Drummers who buy our 22 in bass drums want one cymbal mounted on the drum itself, without a floor stand.
We need a short cymbal boom arm that bolts to the shell.

1. Volume is 6,000 a year. It is a mid-priced accessory, so cost matters, but it must not feel cheap.
2. The shell is 559 mm across and 4.5 to 8 mm thick. It has two 10.5 mm holes, 50.8 mm apart along the drum's axis. Its lacquer must not be marked.
3. The shell mount must also take the 12.7 mm accessory rods that customers own.
4. Cymbals weigh up to 3.5 kg and have a 12.7 mm hole, which must not touch metal. Spare M8 x 1.25 cymbal nuts must fit.
5. The player sets how loosely the cymbal sits, over at least 6 mm. The setting must survive taking the cymbal off.
6. At its shortest, the cymbal's pivot stands no more than 280 mm from the shell mount. Reach and height each adjust by at least 50 mm; lean and swivel adjust too.
7. The cymbal's angle can be set within 2 degrees of any wish, over at least 180 degrees without a cymbal.
8. Tightened by hand, the arm holds 60 N straight down at a level cymbal's post, lying flat, at every setting. Strokes on the edge twist the mount by 5 N m; neither angle nor swivel may slip.
9. If one fastening of the angle joint works loose, a cymbal tipped by 45 degrees stays up.
10. After packing, the arm goes back to its place within 1 mm and 2 degrees, without measuring.
11. Settings changed on stage need bare hands. The rest use a drum key with a 5.5 mm square.
12. Mass is 1.6 kg at most.
13. Large metal surfaces match the drum's chromed fittings.
14. The maker casts and turns drum hardware. It cannot swage tube, or bend a bar that has been turned.

## Design

**What the arm has to hold**

1. The worst case is the arm lying flat at full height setting. I place the pivot 259 mm from the shell mount's rod, adjustable from 241 to 309 mm. The mount then sees 60 N x 0.309 m = 18.5 N m.
2. I assume a player puts 1.9 N m on a wing nut and 60 N on a lever. On a greased M6 thread (torque factor 0.17) the nut gives 1.9 kN. Friction is taken as 0.15 throughout.

**One bent rod, two clamps**

3. Reach, height, lean and swivel need two slides and two turns. A 12.7 mm rod bent to a right angle gives all four: one leg slides and turns in the shell bracket, the other in the boom. A ball joint at the shell would be simpler, but under 1.9 kN it needs a radius of 18.5 / (2 x 0.15 x 1.9) = 32 mm. A 65 mm ball is too bulky.
4. The legs are 149 and 130 mm from the corner. Bending stress, own weight included, is at most 32 x 22,700 / (π x 12.7³) = 113 MPa, against a yield of 355 for S355 steel. The bracket leg is knurled lengthwise after bending, because the shop cannot bend a turned bar.

**Getting enough grip from one wing nut**

5. The bracket's cap hinges 12 mm from the rod's axis, with the bolt 13.5 mm beyond it. The rod is pressed with 1.9 x 25.5 / 12 = 4.0 kN. Two bolts without a hinge would give about the same and need two nuts.
6. Round seats would hold only 0.15 x 2 x 4.0 kN x 6.35 mm = 7.6 N m. V-seats of 54 degrees press four flanks with 4.4 times the rod force and hold 17 N m. A 1.5 mm gap between the halves sends all the force into the rod.
7. The bracket is 53 mm wide, and its base reaches 24 mm to each side. Rolling it off the shell pulls 22.7 N m / 24 mm = 0.95 kN, shared by two M5 screws. They engage 6.5 mm of thread in the thickest shell and 10 mm in the thinnest. A 1.5 mm rubber gasket protects the lacquer.

**Height and swivel without marking the rod**

8. A screw bearing on the rod would mark its chrome. Instead, a block with a 25 degree ramp slides across the receiver and wedges the rod into a V in the bore. The wing nut's 1.9 kN becomes 1.9 / (sin 25 + 0.3 cos 25) = 2.7 kN on the rod. Ramp and V together hold 0.15 x 2.4 x 2.7 x 6.35 = 6 N m.
9. The boom is a 16 mm steel tube, bored to 13.5 mm for 78 mm so that the rod can slide inside it. It is turned down to 13.46 mm at the far end, since swaging is not available.

**An angle without steps**

10. A toothed tilter accurate to 2 degrees needs 4 degree steps, so 90 teeth. At 14.2 mm radius they would be 1 mm apart, too fine to survive casting and chroming cleanly. I use friction.
11. A lever clamps the housing between the rotor and a large washer. 60 N at 60 mm gives 1.8 kN on the M8 stud (torque factor 0.25). Only the outer rings rub, so they hold 2 x 0.15 x 1.8 x 14.2 = 7.7 N m. The washer sits on a square of the axle and turns with the rotor, so a slip cannot unscrew the stud.
12. A key screw in the housing's rim bears on a groove in the axle. It keeps the rotor captive and is the second lock. At 2 N m it holds about 3.6 N m; a cymbal tipped by 45 degrees asks 34 N x 0.107 m x sin 45 = 2.6 N m.
13. The grip lifts off an 18-tooth ring, so the lever can be parked clear in 20 degree steps.

**Remembering the setting**

14. A split lock stays on the bracket leg. Its two wedges enter notches in the bracket and fix depth and lean together.
15. A hinged lock stays on the other leg. The receiver comes down on it, and a tongue keys the swivel. Its jaw opens so that the lock comes off sideways.

**Seating the cymbal**

16. The cymbal lies between two 12 mm felts round a nylon sleeve. The nut tightens on a shoulder of the rod, so it always stops at one height. The seat below runs 8 mm on its own M10 x 1 thread and is locked by a key screw. Looseness is therefore set at the seat and survives removing the nut.

**Making 6,000 a year**

- Bracket, locks, receiver, block, housing, rotor and wing nuts: die-cast zinc, polished where seen, and chromed. Dies suit this volume. They ask for draft, cored backs and stock in the bores that are reamed.
- L-arm: cut, chamfered, bent, knurled, chromed.
- Tube and cymbal rod: turned and chromed.
- Key screws and lever stud: cold headed, threads rolled.
- Lever ring: sintered. Large washer: stamped and hardened.
- Grip and seat: moulded in glass-filled nylon. Sleeve and top washer: plain nylon.
- Gasket: moulded EPDM. Felts: die cut. Springs: coiled stainless wire.
- Bought: M6 x 35 bolts, shell screws, nuts, plain and wave washers, spring pins, set screws, and the lever's shoulder screw.

**Assembly**

1. Put bolt and spring in the bracket base, pin on the cap, grease the thread, and add washer and wing nut. Fit the gasket and shell screws.
2. Build the hinged lock. Put both locks on the L-arm, and the arm in the bracket.
3. Press the tube into the receiver. Pin the housing to its neck and fit the set screws.
4. Slide the block with its bolt and spring into the receiver; grease the thread, and add washer and wing nut.
5. Press the cymbal rod into the rotor. Fit the rotor, rim screw, washers and lever.
6. Add seat, sleeve, felts, top washer and cymbal nut, then slide the boom onto the arm.

**Check against the brief**

- Volume: met by the processes above. Cost: not costed; dies, parts and chroming must be priced before release. Feel: to be judged on chromed samples.
- Shell fit: met. The bosses are 10.1 mm across in the 10.5 mm holes. Lacquer: the gasket keeps metal off it, but whether the black rubber stains it must be tested.
- 12.7 mm rods: met; the bracket's seat is 12.8 mm across.
- M8 x 1.25 nut: met.
- Cymbal hole: **missed** at the loosest setting. The sleeve covers the lift up to the upper felt, but a hard stroke that squeezes this felt can take the hole past the sleeve's end.
- Looseness: met, 8 mm.
- Shortest distance: met; 241 mm across the drum and 85 mm along it make 256 mm, against 280. Height: met, 68 mm. Reach: met, 58 mm with the rod through the whole bracket. Lean and swivel: met; both legs turn in their clamps.
- Angle: met, stepless over 328 degrees.
- 60 N at every setting: **missed**. The bracket's 17 N m covers 0.28 m before the arm's own weight is counted, not 0.309 m. With a dry thread it falls to 11 to 13 N m. The lock's wedges help, but I do not count them.
- 5 N m twist: angle to be tested, swivel **missed**. Sums give 7.7 N m for angle and 6 N m for swivel, but about 4 N m for swivel on a dry thread. A cymbal tipped by 45 degrees adds 2.6 N m to the angle's 5, 7.6 in all, so the lever's 7.7 has a margin only with the rim screw's 3.6 beside it. The post stands 18.5 mm beside the boom, so 60 N on it adds 1.1 N m to the swivel, 6.1 in all, and uses up the margin. Both wing nut threads must stay greased.
- One fastening loose: to be tested, 3.6 against 2.6 N m.
- Return: to be tested. Sums give 0.1 mm, 0.2 degrees of lean and 0.9 degrees of swivel either way.
- Hands and drum key: **partly missed**. Both clamps, the lever and the cymbal nut turn by hand. But a new angle also needs the key for the rim screw, and a new looseness or a new place for either memory lock needs it too.
- Mass: estimated at 1.4 kg, to be weighed.
- Chrome: met; the lever's stud, ring, washer and screw, the neck pin and the set screws are black.

Three other weak spots remain. The hinged lock's back reaches about 170 MPa against a yield of 220 when its key screw pulls 2 kN, and zinc creeps under such a lasting load. The rim screw marks the groove's floor, which is no running face. The hinged lock's spring lies loose once its screw is right out.

Next steps, none of them in the model below yet; all hold up its release:

1. Give the bracket a wing nut of its own, 65 mm across instead of 43, and test it. The same finger force then holds 17 x 65 / 43 = 25.7 N m, against 18.5 and at most 1.4 x 9.81 x 0.309 = 4.2 of own weight, 22.7 in all. A dry thread would leave 17 to 20, so give both wing nuts a lubricant that lasts.
2. Narrow the receiver's V, so that it holds the swivel's 6.1 N m with a margin.
3. Lengthen the sleeve and test hard strokes.
4. Move the rim screw to the housing's underside, clear of the upright cymbal rod, and give it 43 mm wings. At 1.9 N m it holds 3.6 x 1.9 / 2 = 3.4 N m, against the 2.6 of a tipped cymbal.
5. Lock the seat with a wing screw.
6. Ask the buyer whether the memory locks may keep the key.
7. Thicken the hinged lock's back, and make its pocket hold the spring.

design.py (build123d, millimetres) builds the pieces and their assembly, and ends with product, the parts list, where each made piece names the folder of its shop programs. Its other words: bodies: what moves as one, the first standing still; joins: how the copies of a body hold; joints: a tree, each at 0 in the pose drawn; stops: copies that meet at the end of a range; followers: pushed along until they touch; springs: their two ends; order: each copy with the way it comes from, and how far; show: about six seconds of the product at work; stands: false if it is held, hung or bolted down; mounted: what a wall, door or bench holds; part_of: the larger machine; seat: steadied by a rider; carries: the load of its use; yearly: how many are made in a year; spec: the ratings, loads, sizes and flows of such a product; turn: leaves its place by turning. Part 1 of 2:

FILE: design.py
"""Short cymbal arm: shell bracket, L-arm with two memory locks, tube clamp, friction tilter and felt seat."""
from math import radians, sin, tan

from build123d import *


DRAFT, CORE_DRAFT, EDGE, REAM, LEAD_IN = 1, 2, 0.8, 0.2, 0.4
PITCH = {3: 0.5, 5: 0.8, 6: 1, 8: 1.25, 10: 1}  # M10 is fine, so that the seat passes over the cymbal rod's stem
LEAN, SWIVEL, TILT, LEVER = 5, -3, 8, 3
REACH, HEIGHT, STOP_TRAVEL, LOCK_TRAVEL = 70, 50, 11.5, 18
TILT_RANGE, ALL_ROUND, CAP_OPEN, JAW_OPEN = (-82, 246), (-180, 180), 7, 104

# L-arm: the standard 1/2 in accessory rod
ARM_D, BEND_R, KNURLED_LEG, ARM_CHAMFER = 12.7, 19, 149, 1
PLAIN_LEG, CENTRE_D = 130, 2
KNURL_FROM, KNURL_TO, FLUTES, FLUTE_DEPTH = 27, 143, 40, 0.25
ROD_BORE, GAP = 12.8, 0.75  # every seat leaves room for the plating; GAP is from the rod's axis to each half of a clamp
BRACKET_V, BRACKET_RELIEF, STOP_V, RELIEF = 27, 0.6, 40, 0.3  # half angles of the V-seats, and the room between their flanks
PIN_PLAY = 0.2  # a hinge's spring pin is tight in the outer ears, which close it, and free between them

# Bracket, about the rod's axis
BRACKET_Y, OVAL_W, OVAL_SIDE_R, OVAL_END_R = 78, 53, 68, 19
BASE_Z, RIM_Z, DECK_Z = -21, -14, -11.5
RIM_INSET, DECK_INSET, TOWER_INSET, CAP_INSET = 2.7, 4, 5.2, 6.5
GASKET_T, GASKET_H, GASKET_STRETCH, BASE_WALL = 1.5, 6, 0.3, 2.5
CAP_L, CAP_TOP, CAP_END_Z, CAP_CROWN_L, CAP_RIDGE_X, CAP_SEAT_Z = 46, 14, 8.5, 31, -4, 7.5
RAMP_Z, RAMP_L, CAP_PLAY = -3.25, 8, 0.4
BOLT_X, BOLT_HEAD_Z, BOLT_HEAD_H, BOLT_L = -13.5, -12, 4, 35
HINGE_X, HINGE_D, HINGE_L = 12, 4, 45  # level with the rod, so that both flanks of the cap close on it alike
EAR_X, EAR_Y, EAR_H, EAR_ROOM, EAR_PLAY = 7.2, 9.5, 4.8, 6, 0.3  # the cap's ears lie between the base's
CROWN_R, BOLT_SLOT, RIB_Y, RIB_T, RIB_Z = 25, 0.6, 11.5, 3, -18
CAP_CORES = [(11, 0, 12, 5, -EAR_H, 10.5), (9.5, 12.8, 11, 5.5, EAR_ROOM, 10.5), (-12.3, 12, 6, 11, GAP, 5.5)]  # place, size, from and to
SHELL_R, SHELL_Z = 279.4, -21.2  # a 22 in bass drum, its axis along the rod
SHELL_HOLES, BOSS_D, BOSS_Z, BOSS_TAP, SHELL_SCREW_L = 50.8, 10, SHELL_Z - 3, 12.5, 14  # 2 in shell drilling, M5
SHELL_WASHER_D, SHELL_WASHER_T, WAVE_T = 18, 2, 0.5  # ISO 7094 and DIN 137, inside a shell of 4.5 to 8 mm
HEX_POCKET, NUT_POCKET = 10.2, 8.45  # across flats at the mouth, for an ISO 4017 M6 head and an ISO 4032 M5 nut
SPRING_D, SPRING_WIRE, SPRING_L, SPRING_FREE, SPRING_POCKET = 8.6, 0.8, 7.5, 12, 9.3

# Memory lock at the bracket, from the face that meets it
STOP_L, STOP_BACK_W, STOP_FRONT_W, STOP_BULGE, STOP_TOP, STOP_BOTTOM = 23.5, 32.5, 29.5, 2, 10, DECK_Z + 0.3
STOP_SCREWS, STOP_Y = [(-10, -15.5), (10, -15.5)], -CAP_L / 2 - 0.4
WEDGE_X, WEDGE_Y, WEDGE_TIP, WEDGE_ANGLE, WEDGE_PLAY = 9.5, -1.5, 2.8, 15, 0.03  # two wedges seat in the base's ramp before the faces meet

# Key screws: 5.5 mm square for a drum key
KEY_AF, KEY_D, KEY_H, COLLAR_D, COLLAR_H, LONG_KEY_L, SHORT_KEY_L = 5.5, 7, 6.5, 10, 2, 20, 14

# Wing nuts: their threads and the bolts' are greased
WING_SPAN, WING_T, NUT_H, HUB_D, NUT_FOOT_D, WING_ROOT_Z, WING_TIP_Z, WING_DROP = 43, 5, 17, 14, 12, 5.5, 7.5, 2
NUT_RECESS_D, NUT_RECESS = 9, 4

# Receiver and hinged lock, about the middle of the face where they meet
MOUTH_X, HEAD_W, HEAD_TOP, HEAD_L, RECEIVER_L, SOCKET_D, BLEND_L = 50, 28, 24, 23, 46, 25, 9
RING_X, RING_RADII, RING_W = 5.5, (7, 9.6, 12.2), 1.2
WINDOW_X, WINDOW_W, WINDOW_Z, WINDOW_H, WINDOW_FLOOR = 12, 16.4, 11.7, 17.6, 9
BLOCK_Y, BLOCK_PLAY, CLAMP_BOLT_Z, CLAMP_FACE, SET_SCREW_X = -12.5, 0.25, 13, 17.5, 29
BLOCK_RAMP, VEE_D, VEE_OFFSET = 25, 10.4, 1.9  # the block's ramp, and the relief that makes a V of the bore opposite
LOCK_L, LOCK_ROUND_Z, LOCK_SEAM_Z, LOCK_SEAM, LOCK_GAP = 15, -8, 3.3, 0.7, 1.25
TAB_W, TAB_Y, TAB_PART, TAB_Z = 6, -5.2, -9.5, 11.2
LOCK_PIN_Y, LOCK_PIN_Z, LOCK_PIN_D, LOCK_PIN_L, LOCK_SCREW_Z, LOCK_NUT_Y = -10, 7, 3, 14, -13.5, -5
LOCK_HEAD_Y, SLOT_Y, SLOT_Z, EXIT_ANGLE = 9, TAB_Y + 0.5, TAB_Z + 0.5, 35
LOCK_RECESS, STAKE = 3.5, 0.6
LOCK_CORE = [(-10.5, 8), (-7, 8), (-1.2, 11.5), (-1.2, 21), (-11.3, 21)]  # it ends above the body's back, which the screw bends
JAW_ANGLE = 30  # the jaw presses from here, which loads its hinge least
TONGUE_Y, TONGUE_Z, TONGUE_W, TONGUE_H, TONGUE_L, TONGUE_PLAY = -6.3, 17.3, 9.4, 6.6, 3, 0.3  # keys the receiver to the lock

# Tube, from its end in the receiver
TUBE_L, TUBE_D, TAPER_L, NECK_L = 165, 16, 13, 18.5
TUBE_BORE, NECK_BORE, PRESS = 11, 13.5, 0.03
SOCKET_BORE, SOCKET_DEPTH, SLIDE_BORE, SLIDE_DEPTH = 15.875, 22.5, 13.5, 78  # 5/8 in socket
NECK_PLAY = 0.04  # the neck slips in and turns until the pin's holes meet
TUBE_X = MOUTH_X + RECEIVER_L - SOCKET_DEPTH

# Tilter, about its axis
TILTER_X, RING_D, RING_T, NECK_SOCKET_D, NECK_SOCKET_L = 259, 33, 19, 19, 39
NECK_SCREW_X, NECK_PIN_X, NECK_PIN_D, NECK_PIN_L = -26.5, -31.5, 3, 18
ROTOR_D, DRUM_Y, ROTOR_FACE_Y, ROTOR_STEPS, STEP_H, LAND_D = 34, -11, -26, (24.5, 15.5), 0.9, 31.5
LAND_BORE, LAND_H = 25, 0.4  # only the housing's outer rings rub
AXLE_BORE, AXLE_PLAY, AXLE_END, GROOVE_D, GROOVE_W, AXLE_TAP, AXLE_DRILL = 16, 0.06, 12, 13, 6.6, 20.5, 22.5
SQUARE_AF, SQUARE_L, SQUARE_PLAY, SQUARE_CORNER = 12, 3.5, 0.1, 0.8  # the axle's end turns the large washer with it
BIG_WASHER_D, BIG_WASHER_T, WASHER_T, RIM_SCREW_L = 34, 3, 1.6, 11.5

# Lever
STUD_L, STUD_D, STUD_BODY, STUD_TAP, STUD_DRILL = 20, 14.5, 9, 12.5, 14.5
SPLINES, SPLINE_D, SPLINE_ROOT, SPLINE_BORE, SPLINE_L, SPLINE_PLAY = 18, 14.4, 12.4, 9, 7, 0.35  # the toothed ring that the grip drops onto
GRIP_D, GRIP_H, GRIP_PART, LEVER_L, BLADE_ROOT_T, BLADE_TIP_T, BLADE_WALL = 20, 28, 24, 67, 9, 6.5, 2.2
BLADE_ROOT, BLADE_TIP, BULGE_X, BULGE_D, BLADE_BLEND = (10.5, 27), (22.5, 32), -25, 11, 6
GRIP_SOCKET, GRIP_SKIRT, GRIP_WEB, PULL = 6.5, 1.2, 3, 7
SHOULDER_D, SHOULDER_L, SHOULDER_THREAD, BUTTON_D, BUTTON_H = 8, 20, 11, 13, 5.5  # ISO 7379 shoulder screw, M6
LEVER_SPRING_D, LEVER_SPRING_FREE = 11, 24

# Cymbal rod and what it carries, from the tilter's axis
ROD_Y, ROD_D, ROD_TOP, TIP_D, TIP_L = -18.5, 10, 138.5, 6, 5
FOOT_D, FOOT_Z, FOOT_HOLE, ROD_SHOULDER, MID_THREAD = 8, -3, 18.5, 14.5, (65, 86)
STEM_D, TOP_THREAD, UNDERCUT_D, UNDERCUT_W = 8.8, 8, 6.3, 2.5  # the M8 cymbal nut is tightened against the stem's end
SEAT_Z, SEAT_H, SEAT_D, FLANGE_D, FLANGE_T, SEAT_PLAIN, SEAT_TRAVEL = 58, 36, 18, 41, 3, 15.5, 8
LUG_X, LUG_W, LUG_FOOT_W, LUG_BULGE_Z, LUG_BULGE_D, SEAT_SCREW_Z = -16, 9, 11.5, 17, 13, 5
SEAT_NUT_X, LUG_ROOT_W, M5_NUT_H, THIN_NUT_H = -9.2, 16, 4.7, 2.7  # the nut lies deep in the lug, where it is widest
SLEEVE_D, SLEEVE_H, SLEEVE_BASE_D, SLEEVE_RIM, SLEEVE_CONE = 10.4, 21, 36, 1, 2.5  # a 1/2 in cymbal hole swings 25 degrees on it
FELT_D, FELT_T, FELT_HOLE, TOP_WASHER_D, TOP_WASHER_T = 38, 12, 11, 38, 1.8
FELT_Z = SEAT_Z + SEAT_H + SLEEVE_RIM
NUT_Z = FELT_Z + 2 * FELT_T + TOP_WASHER_T

UP = (Align.CENTER, Align.CENTER, Align.MIN)
ALONG_X, ALONG_Y, AGAINST_X, AGAINST_Y, FLIP = Rot(0, 90, 0), Rot(-90, 0, 0), Rot(0, -90, 0), Rot(90, 0, 0), Rot(180, 0, 0)
LOCK_FACE = Plane((0, 0, 0), (0, -1, 0), (-1, 0, 0))  # x toward the jaw, y up
BOSSES = [Pos(0, y * SHELL_HOLES / 2, BOSS_Z) * FLIP for y in (-1, 1)]


def below(z):
    """A sketch plane at height z that extrudes downward; its y is reversed."""
    return Plane((0, 0, z), (1, 0, 0), (0, 0, -1))


def turned(points, axis=Axis.Z, plane=Plane.XZ):
    with BuildPart() as body:
        with BuildSketch(plane):
            Polygon(*points, align=None)
        revolve(axis=axis)
    return body.part


def drilled(d, depth, tap=0, tap_depth=0):
    """A blind hole along -z with its drill point; a thread stands at its major diameter."""
    mouth = [(tap / 2, 0), (tap / 2, -tap_depth), (d / 2, -tap_depth)] if tap else [(d / 2, 0)]
    return turned([(0, 0), *mouth, (d / 2, -depth), (0, -depth - d / 2 / tan(radians(59)))])


def core_pin(d, length, draft=DRAFT):
    """A tapered core along -z, d across at its tip."""
    return turned([(0, -length), (d / 2, -length), (d / 2 + length * tan(radians(draft)), 0), (0, 0)])


def seat_outline(relief, *flanks):
    """The room for the L-arm: round and clear of it, but for a flat flank at each angle."""
    with BuildSketch() as outline:
        Circle(ROD_BORE / 2 + relief)
        for angle in flanks:
            with PolarLocations(ROD_BORE / 2, 1, angle):
                Rectangle(ARM_D, ARM_D, align=(Align.MIN, Align.CENTER), mode=Mode.SUBTRACT)
    return outline.sketch


def rod_seat(v, relief):
    """The V-seats of both halves of a clamp, along y."""
    with BuildPart() as seat:
        with BuildSketch(Plane.XZ):
            add(seat_outline(relief, v, 180 - v, 180 + v, -v))
        extrude(amount=2 * CAP_L, both=True)
    return seat.part


def shell(above=0):
    """The drum under the bracket, or what lies within a distance of it."""
    with BuildPart() as drum:
        with Locations(Pos(0, 0, SHELL_Z - SHELL_R) * ALONG_Y):
            Cylinder(SHELL_R + above, 4 * CAP_L)
    return drum.part


def wedges(bottom, play=0, ahead=0):
    """The memory lock's keys, or with play and room ahead their notches in the base."""
    tip, root = (WEDGE_TIP / 2 + play + y * tan(radians(WEDGE_ANGLE)) for y in (-ahead, RAMP_L))
    with BuildPart() as keys:
        with BuildSketch(below(RAMP_Z)):
            with Locations((-WEDGE_X, -WEDGE_Y), (WEDGE_X, -WEDGE_Y)):
                Polygon((-tip, -ahead), (tip, -ahead), (root, RAMP_L), (-root, RAMP_L), align=None)
        extrude(amount=RAMP_Z - bottom, taper=CORE_DRAFT)
    return keys.part


def oval(inset, length=0):
    """The bracket's outline: two long arcs and round ends, or cut square to a length."""
    with BuildSketch() as outline:
        with Locations((OVAL_SIDE_R - OVAL_W / 2, 0)):
            Circle(OVAL_SIDE_R - inset)
        with Locations(Location((OVAL_W / 2 - OVAL_SIDE_R, 0), 180)):
            Circle(OVAL_SIDE_R - inset, mode=Mode.INTERSECT)
        if length:
            Rectangle(OVAL_W, length, mode=Mode.INTERSECT)
        else:
            fillet(outline.vertices(), OVAL_END_R - inset)
    return outline.sketch


def hinge_plan(length):
    with BuildSketch() as plan:
        add(oval(CAP_INSET + 0.2, length))
        with Locations((EAR_X, 0)):
            Rectangle(OVAL_W, CAP_L, align=(Align.MAX, Align.CENTER), mode=Mode.SUBTRACT)
    return plan.sketch


def make_gasket():
    with BuildPart() as cup:
        with BuildSketch(Plane.XY.offset(BASE_Z)):
            add(oval(RIM_INSET + GASKET_STRETCH))
        extrude(amount=GASKET_H, taper=DRAFT)
        add(shell(GASKET_T + PRESS), mode=Mode.SUBTRACT)
    with BuildPart() as gasket:
        with BuildSketch(Plane.XY.offset(BASE_Z - GASKET_T)):
            add(oval(0))
        extrude(amount=GASKET_H, taper=8)
        fillet(gasket.edges().group_by(Axis.Z)[-1], 1)
        add([cup.part, shell()], mode=Mode.SUBTRACT)
        with Locations(Pos(BOLT_X, 0, BASE_Z) * FLIP):  # a post keeps the bolt's head in its pocket
            add(core_pin(5, BOLT_HEAD_Z - BOLT_HEAD_H - BASE_Z, 5))
        with GridLocations(0, SHELL_HOLES, 1, 2):
            Hole((BOSS_D + 0.5) / 2)
    return gasket.part


def cast_base():
    half = CAP_L / 2
    with BuildPart() as room:
        with BuildSketch(Plane.XY.offset(BASE_Z)):
            add(oval(DECK_INSET + BASE_WALL - 0.5))
        extrude(amount=DECK_Z - BASE_WALL - BASE_Z, taper=CORE_DRAFT)
        with BuildSketch(Plane.XY.offset(DECK_Z - BASE_WALL)):
            add(oval(TOWER_INSET + BASE_WALL, CAP_L - 2))
        extrude(amount=-DECK_Z - GAP, taper=7)
        Cylinder(ROD_BORE / 2 + BRACKET_RELIEF + BASE_WALL, CAP_L, rotation=(90, 0, 0), mode=Mode.SUBTRACT)
        with Locations((0, 0, -EAR_ROOM - BASE_WALL)):  # a floor under the cap's ears
            Box(OVAL_W, 2 * RIB_Y, CAP_TOP, align=(Align.MIN, Align.CENTER, Align.MIN), mode=Mode.SUBTRACT)
        with BuildSketch(below(0)):  # ribs tie the flanks of the seat
            with GridLocations(0, 2 * RIB_Y, 1, 2):
                Rectangle(OVAL_W, RIB_T)
        extrude(amount=-RIB_Z, taper=DRAFT, mode=Mode.SUBTRACT)
        with BuildSketch(below(0)):
            with Locations((BOLT_X - 3, 0)):
                SlotCenterToCenter(6, 15.5)
        extrude(amount=-BOLT_HEAD_Z + 5, taper=DRAFT, mode=Mode.SUBTRACT)
        with GridLocations(0, SHELL_HOLES, 1, 2):
            add(core_pin(BOSS_D, -BOSS_Z), mode=Mode.SUBTRACT)
    with BuildPart() as base:
        for inset, z0, z1 in ((RIM_INSET, BASE_Z, RIM_Z), (DECK_INSET, RIM_Z, DECK_Z)):
            with BuildSketch(Plane.XY.offset(z0)):
                add(oval(inset))
            extrude(amount=z1 - z0, taper=DRAFT)
            fillet(base.edges().group_by(Axis.Z)[-1], EDGE)
        with BuildSketch(Plane.XY.offset(DECK_Z)):
            add(oval(TOWER_INSET))
        extrude(amount=-DECK_Z - GAP, taper=7)
        with BuildSketch(Plane.YZ):
            Polygon((half, 0), (half, RAMP_Z), (half + RAMP_L, DECK_Z), (CAP_L, DECK_Z), (CAP_L, 0), align=None)
            mirror(about=Plane.YZ)
        extrude(amount=OVAL_W, both=True, mode=Mode.SUBTRACT)
        with BuildSketch(Plane.XY.offset(-GAP)):  # hinge ears
            add(hinge_plan(CAP_L - CAP_PLAY))
        extrude(amount=GAP + EAR_H, taper=DRAFT)
        with BuildSketch(below(EAR_ROOM)):  # and between them the room for the cap's
            Rectangle(OVAL_W, 2 * (EAR_Y + EAR_PLAY + 0.1), align=(Align.MIN, Align.CENTER))
        extrude(amount=2 * EAR_ROOM, taper=DRAFT, mode=Mode.SUBTRACT)
        add([room.part, shell(GASKET_T), rod_seat(BRACKET_V, BRACKET_RELIEF)], mode=Mode.SUBTRACT)
        with Locations((0, STOP_Y, 0)):
            add(wedges(DECK_Z, WEDGE_PLAY, 0.6), mode=Mode.SUBTRACT)
        with Locations((0, 0, RIB_Z)), GridLocations(0, SHELL_HOLES, 1, 2):
            add(core_pin(BOSS_D, RIB_Z - BOSS_Z))
        with Locations(*BOSSES):
            add(core_pin(3.2, BOSS_TAP + 1.5), mode=Mode.SUBTRACT)
        with Locations((BOLT_X, 0, -GAP)):
            add(core_pin(SPRING_POCKET, SPRING_L - 2 * GAP), mode=Mode.SUBTRACT)
            add(core_pin(6.4, -BOLT_HEAD_Z), mode=Mode.SUBTRACT)
        with BuildSketch(Plane.XY.offset(BOLT_HEAD_Z - 5)):
            with Locations((BOLT_X, 0)):
                RegularPolygon(HEX_POCKET / 2, 6, major_radius=False, rotation=30)
        extrude(amount=5, taper=DRAFT / 2, mode=Mode.SUBTRACT)
    return base.part


def make_base():
    with BuildPart() as base:
        add(cast_base())
        with Locations(*BOSSES):
            add(drilled(5 - PITCH[5], BOSS_TAP + 2, 5, BOSS_TAP), mode=Mode.SUBTRACT)
        with Locations(Pos(HINGE_X, 0, 0) * ALONG_Y):
            Hole(HINGE_D / 2)
    return base.part


def cast_cap():
    half, crown = CAP_L / 2, CAP_CROWN_L / 2
    with BuildPart() as washer_seat:  # crowned, so that the washer stays square to the bolt as the cap tips
        with Locations((BOLT_X, 0, CAP_TOP)):
            add(core_pin(14, CAP_TOP - CAP_SEAT_Z + 1.5, 5))
        with Locations(Pos(BOLT_X, 0, CAP_SEAT_Z - CROWN_R) * ALONG_Y):
            Cylinder(CROWN_R, CAP_L, mode=Mode.SUBTRACT)
    with BuildPart() as cap:
        with BuildSketch(Plane.XY.offset(GAP)):
            add(oval(CAP_INSET, CAP_L - CAP_PLAY))
        extrude(amount=CAP_TOP - GAP, taper=CORE_DRAFT)
        with BuildSketch(Plane.YZ):
            for y in (-1, 1):
                Polygon((y * half, CAP_END_Z), (y * half, CAP_TOP), (y * crown, CAP_TOP), align=None)
        extrude(amount=OVAL_W, both=True, mode=Mode.SUBTRACT)
        with BuildSketch(Plane.XZ):
            x = CAP_INSET - OVAL_W / 2
            Polygon((x, CAP_SEAT_Z), (CAP_RIDGE_X, CAP_TOP), (x, CAP_TOP), align=None)
        extrude(amount=CAP_L, both=True, mode=Mode.SUBTRACT)
        fillet([e for e in cap.edges() if e.center().Z > GAP + 1], 1.2)
        with BuildSketch(below(GAP)):  # hinge ears
            add(hinge_plan(2 * EAR_Y))
        extrude(amount=GAP + EAR_H, taper=DRAFT)
        with BuildSketch(Plane.XY.offset(GAP)):  # and beside them the room for the base's
            with GridLocations(0, 2 * EAR_Y + CAP_L, 1, 2):
                Rectangle(OVAL_W, CAP_L, align=(Align.MIN, Align.CENTER))
        extrude(amount=EAR_ROOM - GAP, taper=DRAFT, mode=Mode.SUBTRACT)
        add(rod_seat(BRACKET_V, BRACKET_RELIEF), mode=Mode.SUBTRACT)
        for x, y, w, length, z0, z1 in CAP_CORES:
            with BuildSketch(Plane.XY.offset(z0)):
                with Locations(*{(x, -y), (x, y)}):
                    RectangleRounded(w, length, 1.5)
            extrude(amount=z1 - z0, taper=CORE_DRAFT, mode=Mode.SUBTRACT)
        add(washer_seat.part, mode=Mode.SUBTRACT)
        with BuildSketch(below(CAP_SEAT_Z)):  # a slot for the bolt, so that the cap can swing
            with Locations((BOLT_X - BOLT_SLOT / 2, 0)):
                SlotCenterToCenter(BOLT_SLOT, 7)
        extrude(amount=CAP_SEAT_Z - GAP, taper=CORE_DRAFT, mode=Mode.SUBTRACT)
    return cap.part


def make_cap():
    with BuildPart() as cap:
        add(cast_cap())
        with Locations(Pos(HINGE_X, 0, 0) * ALONG_Y):
            Hole((HINGE_D + PIN_PLAY) / 2)
    return cap.part


def stop_core():
    with BuildPart() as core:
        with BuildSketch(Plane.XY.offset(GAP)):
            with Locations((0, -8)):
                SlotOverall(STOP_FRONT_W - 3, 4.5)
        extrude(amount=6, taper=CORE_DRAFT)
    return core.part

def stop_half(height):
    """One half of the memory lock, standing on the gap."""
    with BuildPart() as half:
        with BuildSketch(Plane.XY.offset(GAP)):
            with BuildLine():
                sides = Polyline((STOP_FRONT_W / 2, -STOP_L), (STOP_BACK_W / 2, 0), (-STOP_BACK_W / 2, 0), (-STOP_FRONT_W / 2, -STOP_L))
                ThreePointArc(sides @ 1, (0, -STOP_L - STOP_BULGE), sides @ 0)
            make_face()
        extrude(amount=height - GAP, taper=CORE_DRAFT)
        fillet([e for e in half.edges() if e.center().Z > GAP + 1], EDGE)
        add(rod_seat(STOP_V, RELIEF), mode=Mode.SUBTRACT)
        add(stop_core(), mode=Mode.SUBTRACT)
    return half.part


def make_stop_upper():
    with BuildPart() as upper:
        add(stop_half(STOP_TOP))
        with Locations(*[(x, y, STOP_TOP) for x, y in STOP_SCREWS]):
            add(core_pin(5.3, STOP_TOP - GAP), mode=Mode.SUBTRACT)
    return upper.part


def cast_stop_lower():
    with BuildPart() as lower:
        add(stop_half(-STOP_BOTTOM), rotation=(0, 180, 0))
        with BuildSketch(Plane.YZ):  # clears the ramp of the base
            Polygon((0, RAMP_Z + 0.5), (-RAMP_L - 0.5, DECK_Z), (0, DECK_Z), align=None)
        extrude(amount=STOP_BACK_W, both=True, mode=Mode.SUBTRACT)
        add(wedges(STOP_BOTTOM) - stop_core().rotate(Axis.Y, 180))
        with Locations(*[(x, y, -GAP) for x, y in STOP_SCREWS]):
            add(core_pin(3.5, -STOP_BOTTOM - GAP), mode=Mode.SUBTRACT)
    return lower.part


def make_stop_lower():
    with BuildPart() as lower:
        add(cast_stop_lower())
        with Locations(*STOP_SCREWS):
            Hole(5 / 2)
    return lower.part


def make_l_arm():
    with BuildPart() as arm:
        with BuildLine():
            FilletPolyline((0, KNURLED_LEG, 0), (0, 0, 0), (PLAIN_LEG, 0, 0), radius=BEND_R)
        with BuildSketch(Plane.XZ.offset(-KNURLED_LEG)):
            Circle(ARM_D / 2)
        sweep()
        chamfer([e for f in arm.faces().filter_by(GeomType.PLANE) for e in f.edges()], ARM_CHAMFER)
        with Locations(Pos(0, KNURLED_LEG, 0) * ALONG_Y):  # centre hole
            add([drilled(CENTRE_D, 2 * CENTRE_D), core_pin(CENTRE_D, CENTRE_D / 2, 45)], mode=Mode.SUBTRACT)
        with BuildSketch(Plane.XZ.offset(-KNURL_TO)):  # straight knurl
            with PolarLocations(ARM_D / 2, FLUTES, 180 / FLUTES):
                Polygon((-FLUTE_DEPTH, 0), (FLUTE_DEPTH, -3 * FLUTE_DEPTH), (FLUTE_DEPTH, 3 * FLUTE_DEPTH), align=None)
        extrude(amount=KNURL_TO - KNURL_FROM, mode=Mode.SUBTRACT)
    return arm.part


def cast_wing_nut(thread):
    tip, core, recess = WING_SPAN / 2, (thread - PITCH[thread]) / 2 - 0.4, NUT_RECESS_D / 2
    with BuildPart() as nut:
        with BuildSketch(Plane.XZ) as side:
            with BuildLine():
                rise = Polyline((recess + 0.15, NUT_H), (recess, NUT_H - NUT_RECESS), (core, NUT_H - NUT_RECESS), (core + 0.25, 0),
                                (NUT_FOOT_D / 2, 0), (HUB_D / 2 - 0.6, WING_ROOT_Z), (tip, WING_TIP_Z), (tip, NUT_H - WING_DROP))
                TangentArc(rise @ 0, rise @ 1, tangent=(1, -0.05))
            make_face()
            fillet(side.vertices().group_by(Axis.X)[-1], 2.5)
        revolve(axis=Axis.Z)
        with BuildSketch(Plane.XY.offset(-1)) as plan:
            Circle(HUB_D / 2)
            Rectangle(WING_SPAN + 2, WING_T)
            fillet([v for v in plan.vertices() if abs(v.X) < HUB_D / 2], 18)
        extrude(amount=NUT_H + 2, mode=Mode.INTERSECT)
        fillet([e for e in nut.edges() if e.center().Z > WING_ROOT_Z + 0.1 and abs(e.center().Y) > WING_T / 2 - 0.1 and abs((e % 0.5).Z) < 0.99
                and Vector(e.center().X, e.center().Y).length > HUB_D / 2 - 0.1], 0.6)
    return nut.part


def make_wing_nut(thread=6):
    with BuildPart() as nut:
        add(cast_wing_nut(thread))
        Hole(thread / 2)
    return nut.part


def make_cymbal_nut():
    return make_wing_nut(8)


def rings():
    """The ring grooves that run across the tops of receiver and hinged lock."""
    with BuildPart() as grooves:
        with BuildSketch(Plane.XZ):
            with Locations(*[(r, HEAD_TOP) for r in RING_RADII]):
                Trapezoid(RING_W + 0.6, 1.2, 60, rotation=180)
        revolve(axis=Axis.Z)
    return Pos(RING_X, 0, 0) * grooves.part


def head_section(round_z):
    """Flat top, drafted sides and a round bottom about round_z."""
    r, top = HEAD_W / 2, HEAD_W / 2 - (HEAD_TOP - round_z) * tan(radians(DRAFT))
    with BuildSketch() as section:
        with BuildLine():
            sides = Polyline((r, round_z), (top, HEAD_TOP), (-top, HEAD_TOP), (-r, round_z))
            ThreePointArc(sides @ 1, (0, round_z - r), sides @ 0)
        make_face()
    return section.sketch


def lock_blank():
    with BuildPart() as blank:
        with BuildSketch(LOCK_FACE):
            add(head_section(LOCK_ROUND_Z))
        extrude(amount=LOCK_L, taper=DRAFT)
        fillet([e for e in blank.edges() if abs(e.center().Z - LOCK_ROUND_Z) > 1], EDGE)
    return blank.part


def cast_lock_body():
    with BuildPart() as body:
        add(lock_blank())
        with BuildSketch(Plane.YZ.offset(-LOCK_L)):  # room for the jaw to swing, and the rod's way out
            with Locations((LOCK_GAP + 0.2, LOCK_SEAM_Z + 0.1)):
                Rectangle(HEAD_W, HEAD_W, align=Align.MAX)
            with Locations((-HEAD_W / 2, LOCK_SEAM_Z)):
                Rectangle(3.2, 3.2, rotation=45)
            Rectangle(ARM_D, ARM_D + 0.8, EXIT_ANGLE, align=(Align.MAX, Align.CENTER))
        extrude(amount=LOCK_L, taper=DRAFT, mode=Mode.SUBTRACT)
        with BuildSketch(Plane.YZ):  # a V-seat opposite the jaw
            add(seat_outline(RELIEF, JAW_ANGLE - 45, JAW_ANGLE + 45))
        extrude(amount=-LOCK_L, taper=-0.6 * DRAFT, mode=Mode.SUBTRACT)
        with BuildSketch(Plane((-LOCK_L / 2, -HEAD_W / 2, SLOT_Z), (-1, 0, 0), (0, 1, 0))):  # slot for the jaw's tab
            Rectangle(TAB_W + 0.8, TAB_Z, align=(Align.CENTER, Align.MAX))
        extrude(amount=HEAD_W / 2 + SLOT_Y, taper=DRAFT, mode=Mode.SUBTRACT)
        add(rings(), mode=Mode.SUBTRACT)
        with BuildSketch(LOCK_FACE) as pockets:  # cored; one pocket takes the receiver's tongue
            with Locations((-TONGUE_Y, TONGUE_Z)):
                Rectangle(TONGUE_W + 2 * TONGUE_PLAY, TONGUE_H + 2 * TONGUE_PLAY)
            Polygon(*LOCK_CORE, align=None)
            fillet(pockets.vertices(), 1.2)
        extrude(amount=LOCK_L - 3, taper=CORE_DRAFT, mode=Mode.SUBTRACT)
        with Locations(Pos(-LOCK_L / 2, HEAD_W / 2, LOCK_SCREW_Z) * ALONG_Y):
            add(core_pin(COLLAR_D + 0.6, HEAD_W / 2 - LOCK_HEAD_Y), mode=Mode.SUBTRACT)
            add(core_pin(5.4, HEAD_W / 2), mode=Mode.SUBTRACT)
        with Locations(Pos(-LOCK_L / 2, -LOCK_GAP, LOCK_SCREW_Z) * AGAINST_Y):
            add(core_pin(SPRING_POCKET, SPRING_L), mode=Mode.SUBTRACT)
    return body.part


def make_lock_body():
    with BuildPart() as body:
        add(cast_lock_body())
        with Locations(Pos(0, LOCK_PIN_Y, LOCK_PIN_Z) * ALONG_X):
            Hole(LOCK_PIN_D / 2)
    return body.part


def cast_lock_jaw():
    with BuildPart() as jaw:
        for w, y, top in ((LOCK_L, -LOCK_GAP, LOCK_SEAM_Z - LOCK_SEAM), (TAB_W, TAB_PART, TAB_Z)):
            with BuildSketch(Plane((-LOCK_L / 2, y, top), (1, 0, 0), (0, -1, 0))) as side:
                Rectangle(w, 2 * HEAD_W, align=(Align.CENTER, Align.MAX))
            extrude(amount=HEAD_W / 2, taper=DRAFT)
        extrude(side.sketch, TAB_PART - TAB_Y, taper=DRAFT)
        add(lock_blank(), mode=Mode.INTERSECT)
        top = ShapeList(e for e in jaw.edges() if e.center().Z > TAB_Z - 1).sort_by(Axis.Y)
        fillet([top[0], top[-1]], 3.7)
        with BuildSketch(Plane.YZ):
            add(seat_outline(RELIEF, 180 + JAW_ANGLE))
        extrude(amount=-LOCK_L, mode=Mode.SUBTRACT)
        with BuildSketch(Plane((-LOCK_L / 2, -HEAD_W / 2, LOCK_SCREW_Z), (1, 0, 0), (0, 1, 0))):  # for an M5 nut
            RegularPolygon(NUT_POCKET / 2, 6, major_radius=False)
        extrude(amount=HEAD_W / 2 + LOCK_NUT_Y, taper=DRAFT, mode=Mode.SUBTRACT)
        with Locations(Pos(-LOCK_L / 2, -HEAD_W / 2, LOCK_SCREW_Z) * AGAINST_Y):
            add(core_pin(11, LOCK_RECESS, 10), mode=Mode.SUBTRACT)
            add(core_pin(5.4, HEAD_W / 2), mode=Mode.SUBTRACT)
    return jaw.part


def drilled_lock_jaw():
    with BuildPart() as jaw:
        add(cast_lock_jaw())
        with Locations(Pos(0, LOCK_PIN_Y, LOCK_PIN_Z) * ALONG_X):
            Hole((LOCK_PIN_D + PIN_PLAY) / 2)
    return jaw.part


def make_lock_jaw():
    with BuildPart() as jaw:
        add(drilled_lock_jaw())
        with Locations(Pos(-LOCK_L / 2, LOCK_RECESS - HEAD_W / 2, LOCK_SCREW_Z) * ALONG_Y):  # two stakes keep the nut in its pocket
            with PolarLocations(NUT_POCKET / 2, 2, 210, 240):
                Box(STAKE, 2, HEAD_W / 2 + LOCK_NUT_Y - M5_NUT_H - LOCK_RECESS, align=(Align.MAX, Align.CENTER, Align.MIN))
                Box(2 * STAKE, 2, 0.6 * STAKE, align=(Align.MIN, Align.CENTER, Align.MIN), mode=Mode.SUBTRACT)
    return jaw.part


def window(play, y0, y1):
    """The receiver's window, or with play the block that slides in it."""
    with BuildPart() as prism:
        with BuildSketch(Plane((WINDOW_X, y0, WINDOW_Z), (1, 0, 0), (0, 1, 0))):
            RectangleRounded(WINDOW_W - 2 * play, WINDOW_H - 2 * play, 1)
        extrude(amount=y1 - y0, taper=DRAFT / 2)
    return prism.part


def cast_receiver():
    with BuildPart() as receiver:
        with BuildSketch(Plane.YZ):
            add(head_section(0))
        extrude(amount=HEAD_L)
        fillet([e for e in receiver.edges() if abs(e.center().Z) > 1], EDGE)
        with Locations(Pos(HEAD_L, 0, 0) * AGAINST_X):
            add(core_pin(SOCKET_D, RECEIVER_L - HEAD_L))
            add(core_pin(SOCKET_D, BLEND_L, 8))
        fillet(receiver.edges().sort_by(Axis.X)[-1], 1.2)
        add(rings(), mode=Mode.SUBTRACT)
        with BuildSketch(LOCK_FACE):
            with Locations((-TONGUE_Y, TONGUE_Z)):
                RectangleRounded(TONGUE_W, TONGUE_H, 1.2)
        extrude(amount=TONGUE_L, taper=CORE_DRAFT)
        add(window(0, -HEAD_W / 2, WINDOW_FLOOR), mode=Mode.SUBTRACT)
        with Locations(Pos(WINDOW_X, CLAMP_FACE, CLAMP_BOLT_Z) * ALONG_Y):  # seat of the wing nut's washer
            add(turned([(0, -5), (7, -5), (6.3, 0), (0, 0)]))
            add(core_pin(6.6, CLAMP_FACE - WINDOW_FLOOR), mode=Mode.SUBTRACT)
        with Locations(AGAINST_X):
            add(core_pin(ROD_BORE - 1.3, RECEIVER_L - SOCKET_DEPTH), mode=Mode.SUBTRACT)
        with Locations(Rot(BLOCK_RAMP, 0, 0) * Pos(0, 0, -VEE_OFFSET) * AGAINST_X):
            add(core_pin(VEE_D, RECEIVER_L - SOCKET_DEPTH, DRAFT / 2), mode=Mode.SUBTRACT)
        flanks = [(BLOCK_RAMP - 90 + side, 5) for side in (-50, 50)]
        add(cored_ring(Plane.YZ, 11, 8.8, 11.8, [(10, 8), (38, 13), (90, 13), (142, 13), *flanks]), mode=Mode.SUBTRACT)
        with Locations(Pos(RECEIVER_L, 0, 0) * ALONG_X):
            add(core_pin(SOCKET_BORE - 1.2, SOCKET_DEPTH), mode=Mode.SUBTRACT)
    return receiver.part


def make_receiver():
    with BuildPart() as receiver:
        add(cast_receiver())
        with Locations(Pos(RECEIVER_L, 0, 0) * ALONG_X):
            add(drilled(SOCKET_BORE - REAM, SOCKET_DEPTH + 0.5, SOCKET_BORE, SOCKET_DEPTH), mode=Mode.SUBTRACT)
            add(core_pin(SOCKET_BORE, LEAD_IN, 45), mode=Mode.SUBTRACT)
            Hole(ROD_BORE / 2)
        with Locations((SET_SCREW_X, 0, 0)):
            Cylinder(5 / 2, SOCKET_D, align=UP, mode=Mode.SUBTRACT)
    return receiver.part


def make_clamp_block():
    with BuildPart() as block:
        add(window(BLOCK_PLAY, BLOCK_Y, WINDOW_FLOOR - SPRING_L))
        with BuildSketch(Plane.YZ):  # the ramp that wedges the rod
            with PolarLocations(ROD_BORE / 2, 1, 90 + BLOCK_RAMP):
                Rectangle(ARM_D, HEAD_W, align=(Align.MAX, Align.CENTER))
        extrude(amount=HEAD_L, mode=Mode.SUBTRACT)
        with BuildSketch(Plane((WINDOW_X, BLOCK_Y, CLAMP_BOLT_Z), (1, 0, 0), (0, 1, 0))):
            RegularPolygon(HEX_POCKET / 2, 6, major_radius=False)
        extrude(amount=BOLT_HEAD_H, taper=DRAFT / 2, mode=Mode.SUBTRACT)
        with Locations(Pos(WINDOW_X, BLOCK_Y, CLAMP_BOLT_Z) * AGAINST_Y):
            add(core_pin(6.2, WINDOW_FLOOR - SPRING_L - BLOCK_Y), mode=Mode.SUBTRACT)
    return block.part


def tube_outline():
    """Radius and place along the tube: spigot, barrel, taper and neck. The spigot is knurled and drawn plain"""
    spigot, neck, x = (SOCKET_BORE + PRESS) / 2, (NECK_BORE - NECK_PLAY) / 2, TUBE_L - NECK_L
    return [(spigot - 0.3, 0), (spigot, 0.8), (spigot, SOCKET_DEPTH), (TUBE_D / 2, SOCKET_DEPTH + 0.5),
            (TUBE_D / 2, x - TAPER_L), (neck, x), (neck, TUBE_L - 0.6), (neck - 0.2, TUBE_L)]


def make_tube():
    with BuildPart() as tube:
        add(turned([(TUBE_BORE / 2, 0), *tube_outline(), (TUBE_BORE / 2, TUBE_L)]), rotation=(0, 90, 0))
        with Locations(AGAINST_X):
            add(drilled(SLIDE_BORE, SLIDE_DEPTH), mode=Mode.SUBTRACT)
        with Locations(Pos(TILTER_X + NECK_PIN_X - TUBE_X, 0, 0) * ALONG_Y):
            Hole(NECK_PIN_D / 2)
    return tube.part


def cored_ring(plane, depth, inner, outer, ribs):
    """A ring of pockets sunk from a plane, parted by ribs (angle, width)."""
    with BuildPart() as pockets:
        with BuildSketch(plane) as ring:
            Circle(outer)
            Circle(inner, mode=Mode.SUBTRACT)
            for angle, width in ribs:
                with PolarLocations(outer, 1, angle):
                    Rectangle(2 * outer, width, mode=Mode.SUBTRACT)
            fillet([v for v in ring.vertices() if abs(v.Y) > 0.1], 1)
        extrude(amount=depth, taper=CORE_DRAFT)
    return pockets.part


def cast_housing():
    r, half, socket = RING_D / 2, RING_T / 2, NECK_SOCKET_D / 2
    face = r - half * tan(radians(DRAFT))
    with BuildPart() as housing:
        add(turned([(0, -half), (face - 0.5, -half), (face, 0.5 - half), (r, 0), (face, half - 0.5), (face - 0.5, half), (0, half)], Axis.Y, Plane.XY))
        for x, high in ((-NECK_SOCKET_L, socket), (-30, socket), (-22, socket + 0.2), (-15, socket + 1.6), (-8, socket + 4.3)):
            with BuildSketch(Plane.YZ.offset(x)):
                Ellipse(high, socket - 0.15, rotation=90)
        loft()
        fillet(housing.edges().sort_by(Axis.X)[0], EDGE)
        with Locations(Pos(-NECK_SOCKET_L, 0, 0) * AGAINST_X):
            add(core_pin(NECK_BORE - 1.3, NECK_L), mode=Mode.SUBTRACT)
            add(core_pin(7, NECK_SOCKET_L - AXLE_BORE / 2 - 2.5), mode=Mode.SUBTRACT)
        with Locations((0, 0, r)):
            add(core_pin(4, r - AXLE_BORE / 2 - 0.5), mode=Mode.SUBTRACT)
        recess = Pos(0, half, 0) * ALONG_Y * core_pin(LAND_BORE, LAND_H, 30)
        pockets = cored_ring(Plane.XZ.offset(-half), 8, 9.9, LAND_BORE / 2 - 0.1, [(90, 10), (180, 10)]) + recess
        add([pockets, mirror(pockets, Plane.XZ, mode=Mode.PRIVATE)], mode=Mode.SUBTRACT)
        with Locations(Pos(0, -half, 0) * AGAINST_Y):
            add(core_pin(AXLE_BORE - 1.2, RING_T), mode=Mode.SUBTRACT)
    return housing.part


def make_housing():
    with BuildPart() as housing:
        add(cast_housing())
        with Locations(ALONG_Y):
            Hole(AXLE_BORE / 2)
        with Locations(Pos(-NECK_SOCKET_L, 0, 0) * AGAINST_X):
            add(drilled(NECK_BORE - REAM, NECK_L + 0.5, NECK_BORE, NECK_L), mode=Mode.SUBTRACT)
            add(core_pin(NECK_BORE, LEAD_IN, 45), mode=Mode.SUBTRACT)
        Cylinder(6 / 2, RING_D, align=UP, mode=Mode.SUBTRACT)
        with Locations((NECK_SCREW_X, 0, 0)):
            Cylinder(3 / 2, RING_D, align=UP, mode=Mode.SUBTRACT)
        with Locations(Pos(NECK_PIN_X, 0, 0) * ALONG_Y):
            Hole(NECK_PIN_D / 2)
    return housing.part


def rotor_drum():
    """Radius and y of the drum, from the middle of its stepped face to the friction land."""
    r, y = ROTOR_D / 2, ROTOR_FACE_Y - len(ROTOR_STEPS) * STEP_H
    points = [(0, y)]
    for d in ROTOR_STEPS[::-1]:
        points += [(d / 2 - 0.6, y), (d / 2, y + STEP_H)]
        y += STEP_H
    return points + [(r - 0.9, y), (r - 0.3, y + 0.6), (r, DRUM_Y), (LAND_D / 2, DRUM_Y)]


def rotor_body(axle):
    """The drum as cast, with the given outline from the friction land to the axle's end."""
    with BuildPart() as rotor:
        add(turned(rotor_drum() + axle, Axis.Y, Plane.XY))
        add(cored_ring(Plane.XZ.offset(RING_T / 2 - 0.5), 14.5, 9, LAND_BORE / 2, [(90, 13), (270, 2.5)]), mode=Mode.SUBTRACT)
        with BuildSketch(Plane.XZ.offset(SQUARE_L - AXLE_END)):  # the square
            Circle(AXLE_BORE)
            Rectangle(SQUARE_AF, SQUARE_AF, mode=Mode.SUBTRACT)
        extrude(amount=-SQUARE_L, taper=-DRAFT, mode=Mode.SUBTRACT)
        with Locations((0, ROD_Y, ROTOR_D / 2)):
            add(core_pin(ROD_D + 0.2, ROTOR_D / 2 - ROD_SHOULDER), mode=Mode.SUBTRACT)
            add(core_pin(FOOT_D - 1.3, ROTOR_D / 2 - FOOT_Z + 1), mode=Mode.SUBTRACT)
    return rotor.part


def make_rotor():
    axle, groove, land = (AXLE_BORE - AXLE_PLAY) / 2, GROOVE_W / 2, -RING_T / 2
    with BuildPart() as rotor:
        add(rotor_body([(LAND_D / 2, land), (axle, land), (axle, -groove), (GROOVE_D / 2, -groove), (GROOVE_D / 2, groove),
                        (axle, groove), (axle, AXLE_END - 0.5), (axle - 0.5, AXLE_END), (0, AXLE_END)]))
        with Locations(Pos(0, AXLE_END, 0) * ALONG_Y):
            add(drilled(6.8, AXLE_DRILL, 8, AXLE_TAP), mode=Mode.SUBTRACT)
        with Locations((0, ROD_Y, ROD_SHOULDER)):
            add(drilled(FOOT_D - REAM, FOOT_HOLE + 0.5, FOOT_D, FOOT_HOLE), mode=Mode.SUBTRACT)
    return rotor.part


def make_ring(outer, bore, height):
    with BuildPart() as ring:
        Cylinder(outer / 2, height, align=UP)
        Hole(bore / 2)
    return ring.part


def make_large_washer():
    with BuildPart() as washer:
        with BuildSketch():
            Circle(BIG_WASHER_D / 2)
            RectangleRounded(SQUARE_AF + SQUARE_PLAY, SQUARE_AF + SQUARE_PLAY, SQUARE_CORNER, mode=Mode.SUBTRACT)
        extrude(amount=BIG_WASHER_T)
    return washer.part


def make_felt():
    return make_ring(FELT_D, FELT_HOLE, FELT_T)


def make_clamp_spring():
    return make_ring(SPRING_D, SPRING_D - 2 * SPRING_WIRE, SPRING_L)


def make_lever_spring():
    return make_ring(LEVER_SPRING_D, LEVER_SPRING_D - 2 * SPRING_WIRE, SHOULDER_L - GRIP_WEB)


def shank(d, length):
    return [(0, -length), (d / 2 - 0.6, -length), (d / 2, 0.6 - length), (d / 2, 0)]

def key_head(collar):
    """Radius and height of a key screw's head before its square is formed."""
    seat = [(COLLAR_D / 2, 0), (COLLAR_D / 2, COLLAR_H - 0.8), (KEY_D / 2, COLLAR_H)] if collar else [(KEY_D / 2, 0.3)]
    top = KEY_H + (COLLAR_H if collar else 0)
    return seat + [(KEY_D / 2, top - 0.8), (KEY_D / 2 - 0.8, top), (0, top)]


def key_screw(d, length, collar=True):
    with BuildPart() as screw:
        add(turned(shank(d, length) + key_head(collar)))
        with BuildSketch(Plane.XY.offset(COLLAR_H if collar else 0)):
            Circle(COLLAR_D)
            Rectangle(KEY_AF, KEY_AF, mode=Mode.SUBTRACT)
        extrude(amount=KEY_H, mode=Mode.SUBTRACT)
    return screw.part


def make_long_key_screw():
    return key_screw(5, LONG_KEY_L)


def make_short_key_screw():
    return key_screw(5, SHORT_KEY_L)


def make_rim_screw():
    return key_screw(6, RIM_SCREW_L, collar=False)


def splines(play=0):
    """The outline of the teeth that join ring and grip."""
    tooth = [(SPLINE_ROOT, -0.36), (SPLINE_D, -0.14), (SPLINE_D, 0.14), (SPLINE_ROOT, 0.36)]
    with BuildSketch() as teeth:
        Polygon(*[Vector(d / 2 + play, 0).rotate(Axis.Z, (i + turn) * 360 / SPLINES) for i in range(SPLINES) for d, turn in tooth], align=None)
    return teeth.sketch


def make_lever_ring():
    with BuildPart() as ring:
        with BuildSketch():
            add(splines())
        extrude(amount=SPLINE_L)
        Hole(SPLINE_BORE / 2)
    return ring.part


def stud_head():
    """Radius and height of the stud's collar and of its spigot, which is knurled and drawn plain"""
    r, spigot, top = STUD_D / 2, (SPLINE_BORE + PRESS) / 2, STUD_BODY + SPLINE_L
    return [(r - 0.4, 0), (r, 0.4), (r, STUD_BODY), (spigot, STUD_BODY), (spigot, top - LEAD_IN), (spigot - 0.2, top), (0, top)]


def make_lever_stud():
    with BuildPart() as stud:
        add(turned(shank(8, STUD_L) + stud_head()))
        with Locations((0, 0, STUD_BODY + SPLINE_L)):
            add(drilled(5, STUD_DRILL, 6, STUD_TAP), mode=Mode.SUBTRACT)
    return stud.part


def blade_plan(inset):
    with BuildSketch() as plan:
        root, tip = BLADE_ROOT_T / 2 - inset, BLADE_TIP_T / 2 - inset
        x0, x1 = 0, inset - LEVER_L
        Polygon((x0, -root), (x0, root), (x1, tip), (x1, -tip), align=None)
        with Locations((BULGE_X, 0)):
            Circle(BULGE_D / 2 - inset)
        fillet([v for v in plan.vertices() if abs(v.X - BULGE_X) < BULGE_D / 2], 8 + inset)
        fillet(plan.vertices().group_by(Axis.X)[0], 0.75 * tip)
        if not inset:  # the blade blends into the hub
            Circle(GRIP_D / 2 - 0.6)
            fillet([v for v in plan.vertices() if -GRIP_D / 2 < v.X < 0], BLADE_BLEND)
    return plan.sketch


def make_lever_grip():
    def side(drop):
        with BuildSketch(Plane.XZ) as view:
            Polygon((0, BLADE_ROOT[0]), (0, BLADE_ROOT[1] - drop), (-LEVER_L - 1, BLADE_TIP[1] - drop), (-LEVER_L - 1, BLADE_TIP[0]), align=None)
        return extrude(view.sketch, GRIP_D, both=True, mode=Mode.PRIVATE)
    with BuildPart() as channel:
        with BuildSketch(Plane.XY.offset(BLADE_ROOT[0])):
            add(blade_plan(BLADE_WALL))
        extrude(amount=BLADE_TIP[1] - BLADE_ROOT[0], taper=DRAFT / 2)
        add(side(BLADE_WALL), mode=Mode.INTERSECT)
    with BuildPart() as grip:
        with BuildSketch(Plane.XY.offset(GRIP_PART), below(GRIP_PART)):
            add(blade_plan(0))
        extrude(amount=GRIP_PART - BLADE_ROOT[0], taper=DRAFT)
        add(side(0), mode=Mode.INTERSECT)
        add(channel.part, mode=Mode.SUBTRACT)
        r = GRIP_D / 2
        add(turned([(0, 0), (r - 0.8, 0), (r - 0.4, 0.4), (r, GRIP_PART), (r - 0.1, GRIP_H - 1.5), (r - 1.6, GRIP_H), (0, GRIP_H)]))
        with BuildSketch():
            add(splines(SPLINE_PLAY))
        extrude(amount=GRIP_SOCKET, taper=DRAFT / 2, mode=Mode.SUBTRACT)
        with Locations(FLIP):
            add(core_pin(SPLINE_D + 2 * SPLINE_PLAY + 0.1, GRIP_SKIRT), mode=Mode.SUBTRACT)
        with Locations((0, 0, GRIP_H)):
            add(core_pin(BUTTON_D + 0.4, GRIP_H - GRIP_SOCKET - SHOULDER_L + PULL, DRAFT / 2), mode=Mode.SUBTRACT)
            add(core_pin(LEVER_SPRING_D + 0.5, GRIP_H - GRIP_SOCKET - GRIP_WEB, DRAFT / 2), mode=Mode.SUBTRACT)
        Hole(SHOULDER_D / 2 + 0.15)
    return grip.part


def rod_outline():
    """Radius and height along the cymbal rod. The foot is knurled and drawn plain"""
    foot, r, stem, tip, z = (FOOT_D + PRESS) / 2, ROD_D / 2, STEM_D / 2, TIP_D / 2, ROD_TOP - TIP_L
    return [(foot - 0.5, FOOT_Z), (foot, FOOT_Z + 1.5), (foot, ROD_SHOULDER), (r, ROD_SHOULDER), (r, MID_THREAD[1] - 1), (stem, MID_THREAD[1]),
            (stem, NUT_Z), (TOP_THREAD / 2, NUT_Z), (TOP_THREAD / 2, z - 1), (tip, z), (tip, ROD_TOP - 0.5), (tip - 0.5, ROD_TOP)]


def make_cymbal_rod():
    with BuildPart() as rod:
        add(turned([(0, FOOT_Z), *rod_outline(), (0, ROD_TOP)]))
        with Locations((0, 0, NUT_Z)):
            add(make_ring(ROD_D, UNDERCUT_D, UNDERCUT_W), mode=Mode.SUBTRACT)
    return rod.part


def moulded_seat():
    r, rim, under = SEAT_D / 2, FLANGE_D / 2, SEAT_H - FLANGE_T
    with BuildPart() as seat:
        with BuildSketch(Plane.XZ) as section:
            Polygon((0, 0), (r - 0.3, 0), (r, under - 1), (rim, under), (rim, SEAT_H), (0, SEAT_H), align=None)
            fillet([v for v in section.vertices() if v.X > 1], 1.2)
        revolve(axis=Axis.Z)
        with BuildSketch(Plane.YZ) as lug:
            side = [(LUG_FOOT_W / 2, 0), (LUG_FOOT_W / 2, 2 * SEAT_SCREW_Z - 1), (LUG_W / 2, 2 * SEAT_SCREW_Z + 1), (LUG_W / 2, under + 1)]
            Polygon(*side, *[(-y, z) for y, z in side[::-1]], align=None)
            with Locations((0, LUG_BULGE_Z + 1)):
                Circle(LUG_BULGE_D / 2)
            fillet([v for v in lug.vertices() if v.Y < under], 1.2)
        extrude(amount=LUG_X)
        with BuildSketch():  # its foot widens toward the boss
            Polygon((LUG_X, -LUG_FOOT_W / 2), (0, -LUG_ROOT_W / 2), (0, LUG_ROOT_W / 2), (LUG_X, LUG_FOOT_W / 2), align=None)
        foot = extrude(amount=2 * SEAT_SCREW_Z + 1.5, mode=Mode.PRIVATE)
        add(foot.fillet(1.2, [e for e in foot.edges() if abs(e.center().X - LUG_X / 2) < 1]))
        with Locations(FLIP):
            add(core_pin(ROD_D + 0.3, SEAT_PLAIN, DRAFT / 2), mode=Mode.SUBTRACT)
            add(core_pin(ROD_D - PITCH[10] - 0.6, SEAT_H, DRAFT / 2), mode=Mode.SUBTRACT)
        with Locations(Pos(LUG_X, 0, SEAT_SCREW_Z) * AGAINST_X):
            add(core_pin(5.3, -LUG_X, DRAFT / 2), mode=Mode.SUBTRACT)
        with BuildSketch(Plane.YZ.offset(SEAT_NUT_X)):  # slot for the M5 nut
            Polygon((4.15, 0), (4.05, SEAT_SCREW_Z + 2.4), (0, SEAT_SCREW_Z + 4.75), (-4.05, SEAT_SCREW_Z + 2.4), (-4.15, 0), align=None)
        extrude(amount=THIN_NUT_H + 0.2, mode=Mode.SUBTRACT)
        with BuildSketch(below(SEAT_H)):  # the lug is cored from above
            with Locations((LUG_X + 5.5, 0)):
                RectangleRounded(6.5, 5, 1.5)
        extrude(amount=SEAT_H - 2 * SEAT_SCREW_Z - 2, taper=DRAFT, mode=Mode.SUBTRACT)
    return seat.part


def make_seat():
    with BuildPart() as seat:
        add(moulded_seat())
        Hole(ROD_D / 2)
    return seat.part


def make_sleeve():
    r, bore = SLEEVE_D / 2, STEM_D / 2 + 0.1
    return turned([(bore + 0.19, 0), (SLEEVE_BASE_D / 2, 0), (SLEEVE_BASE_D / 2, SLEEVE_RIM), (r + 0.17, SLEEVE_CONE), (r, SLEEVE_H), (bore, SLEEVE_H)])


def make_top_washer():
    r, bore = TOP_WASHER_D / 2, STEM_D / 2 + 0.2
    return turned([(bore, 0), (r, 0), (r - 0.05, TOP_WASHER_T - 0.6), (HUB_D / 2, TOP_WASHER_T), (bore, TOP_WASHER_T)])


# Bought parts
def socket_screw(points, key):
    with BuildPart() as screw:
        add(turned(points))
        with BuildSketch(below(points[-1][1])):
            RegularPolygon(key / 2, 6, major_radius=False)
        extrude(amount=0.6 * key, mode=Mode.SUBTRACT)
    return screw.part


def set_screw(d, length):
    return socket_screw(shank(d, length) + [(0, 0)], d / 2)


def shoulder_screw():
    r, head = SHOULDER_D / 2, BUTTON_D / 2
    return socket_screw(shank(6, SHOULDER_THREAD) + [(r, 0), (r, SHOULDER_L), (head, SHOULDER_L), (head, SHOULDER_L + BUTTON_H - 0.6),
                                                     (head - 0.6, SHOULDER_L + BUTTON_H), (0, SHOULDER_L + BUTTON_H)], 4)


def pan_screw():
    return turned(shank(5, SHELL_SCREW_L) + [(4.75, 0), (4.75, 1.7), (2.85, 3.7), (0, 3.7)])


def hexagon(across, height):
    with BuildPart() as prism:
        with BuildSketch():
            RegularPolygon(across / 2, 6, major_radius=False)
        extrude(amount=height)
        corner = across / 2 / sin(radians(60))
        add(turned([(0, 0), (across / 2, 0), (corner + 0.1, 0.6), (corner + 0.1, height - 0.6), (across / 2, height), (0, height)]), mode=Mode.INTERSECT)
    return prism.part


def hex_bolt():
    return hexagon(10, BOLT_HEAD_H) + turned(shank(6, BOLT_L) + [(0, 0)])


def hex_nut(height):
    return hexagon(8, height) - Cylinder(5 / 2, height, align=UP)


def spring_pin(d, length):
    return make_ring(d, 0.6 * d, length)


# Where the groups stand
AXIS_Z = 3.7 + WAVE_T + SHELL_WASHER_T - BOSS_Z  # the heads of the shell screws are lowest
BRACKET = Pos(0, BRACKET_Y, AXIS_Z)
STOP = BRACKET * Pos(0, STOP_Y, 0)
ARM = Pos(0, 0, AXIS_Z) * Rot(0, -LEAN, 0)
BOOM = ARM * Rot(SWIVEL, 0, 0)
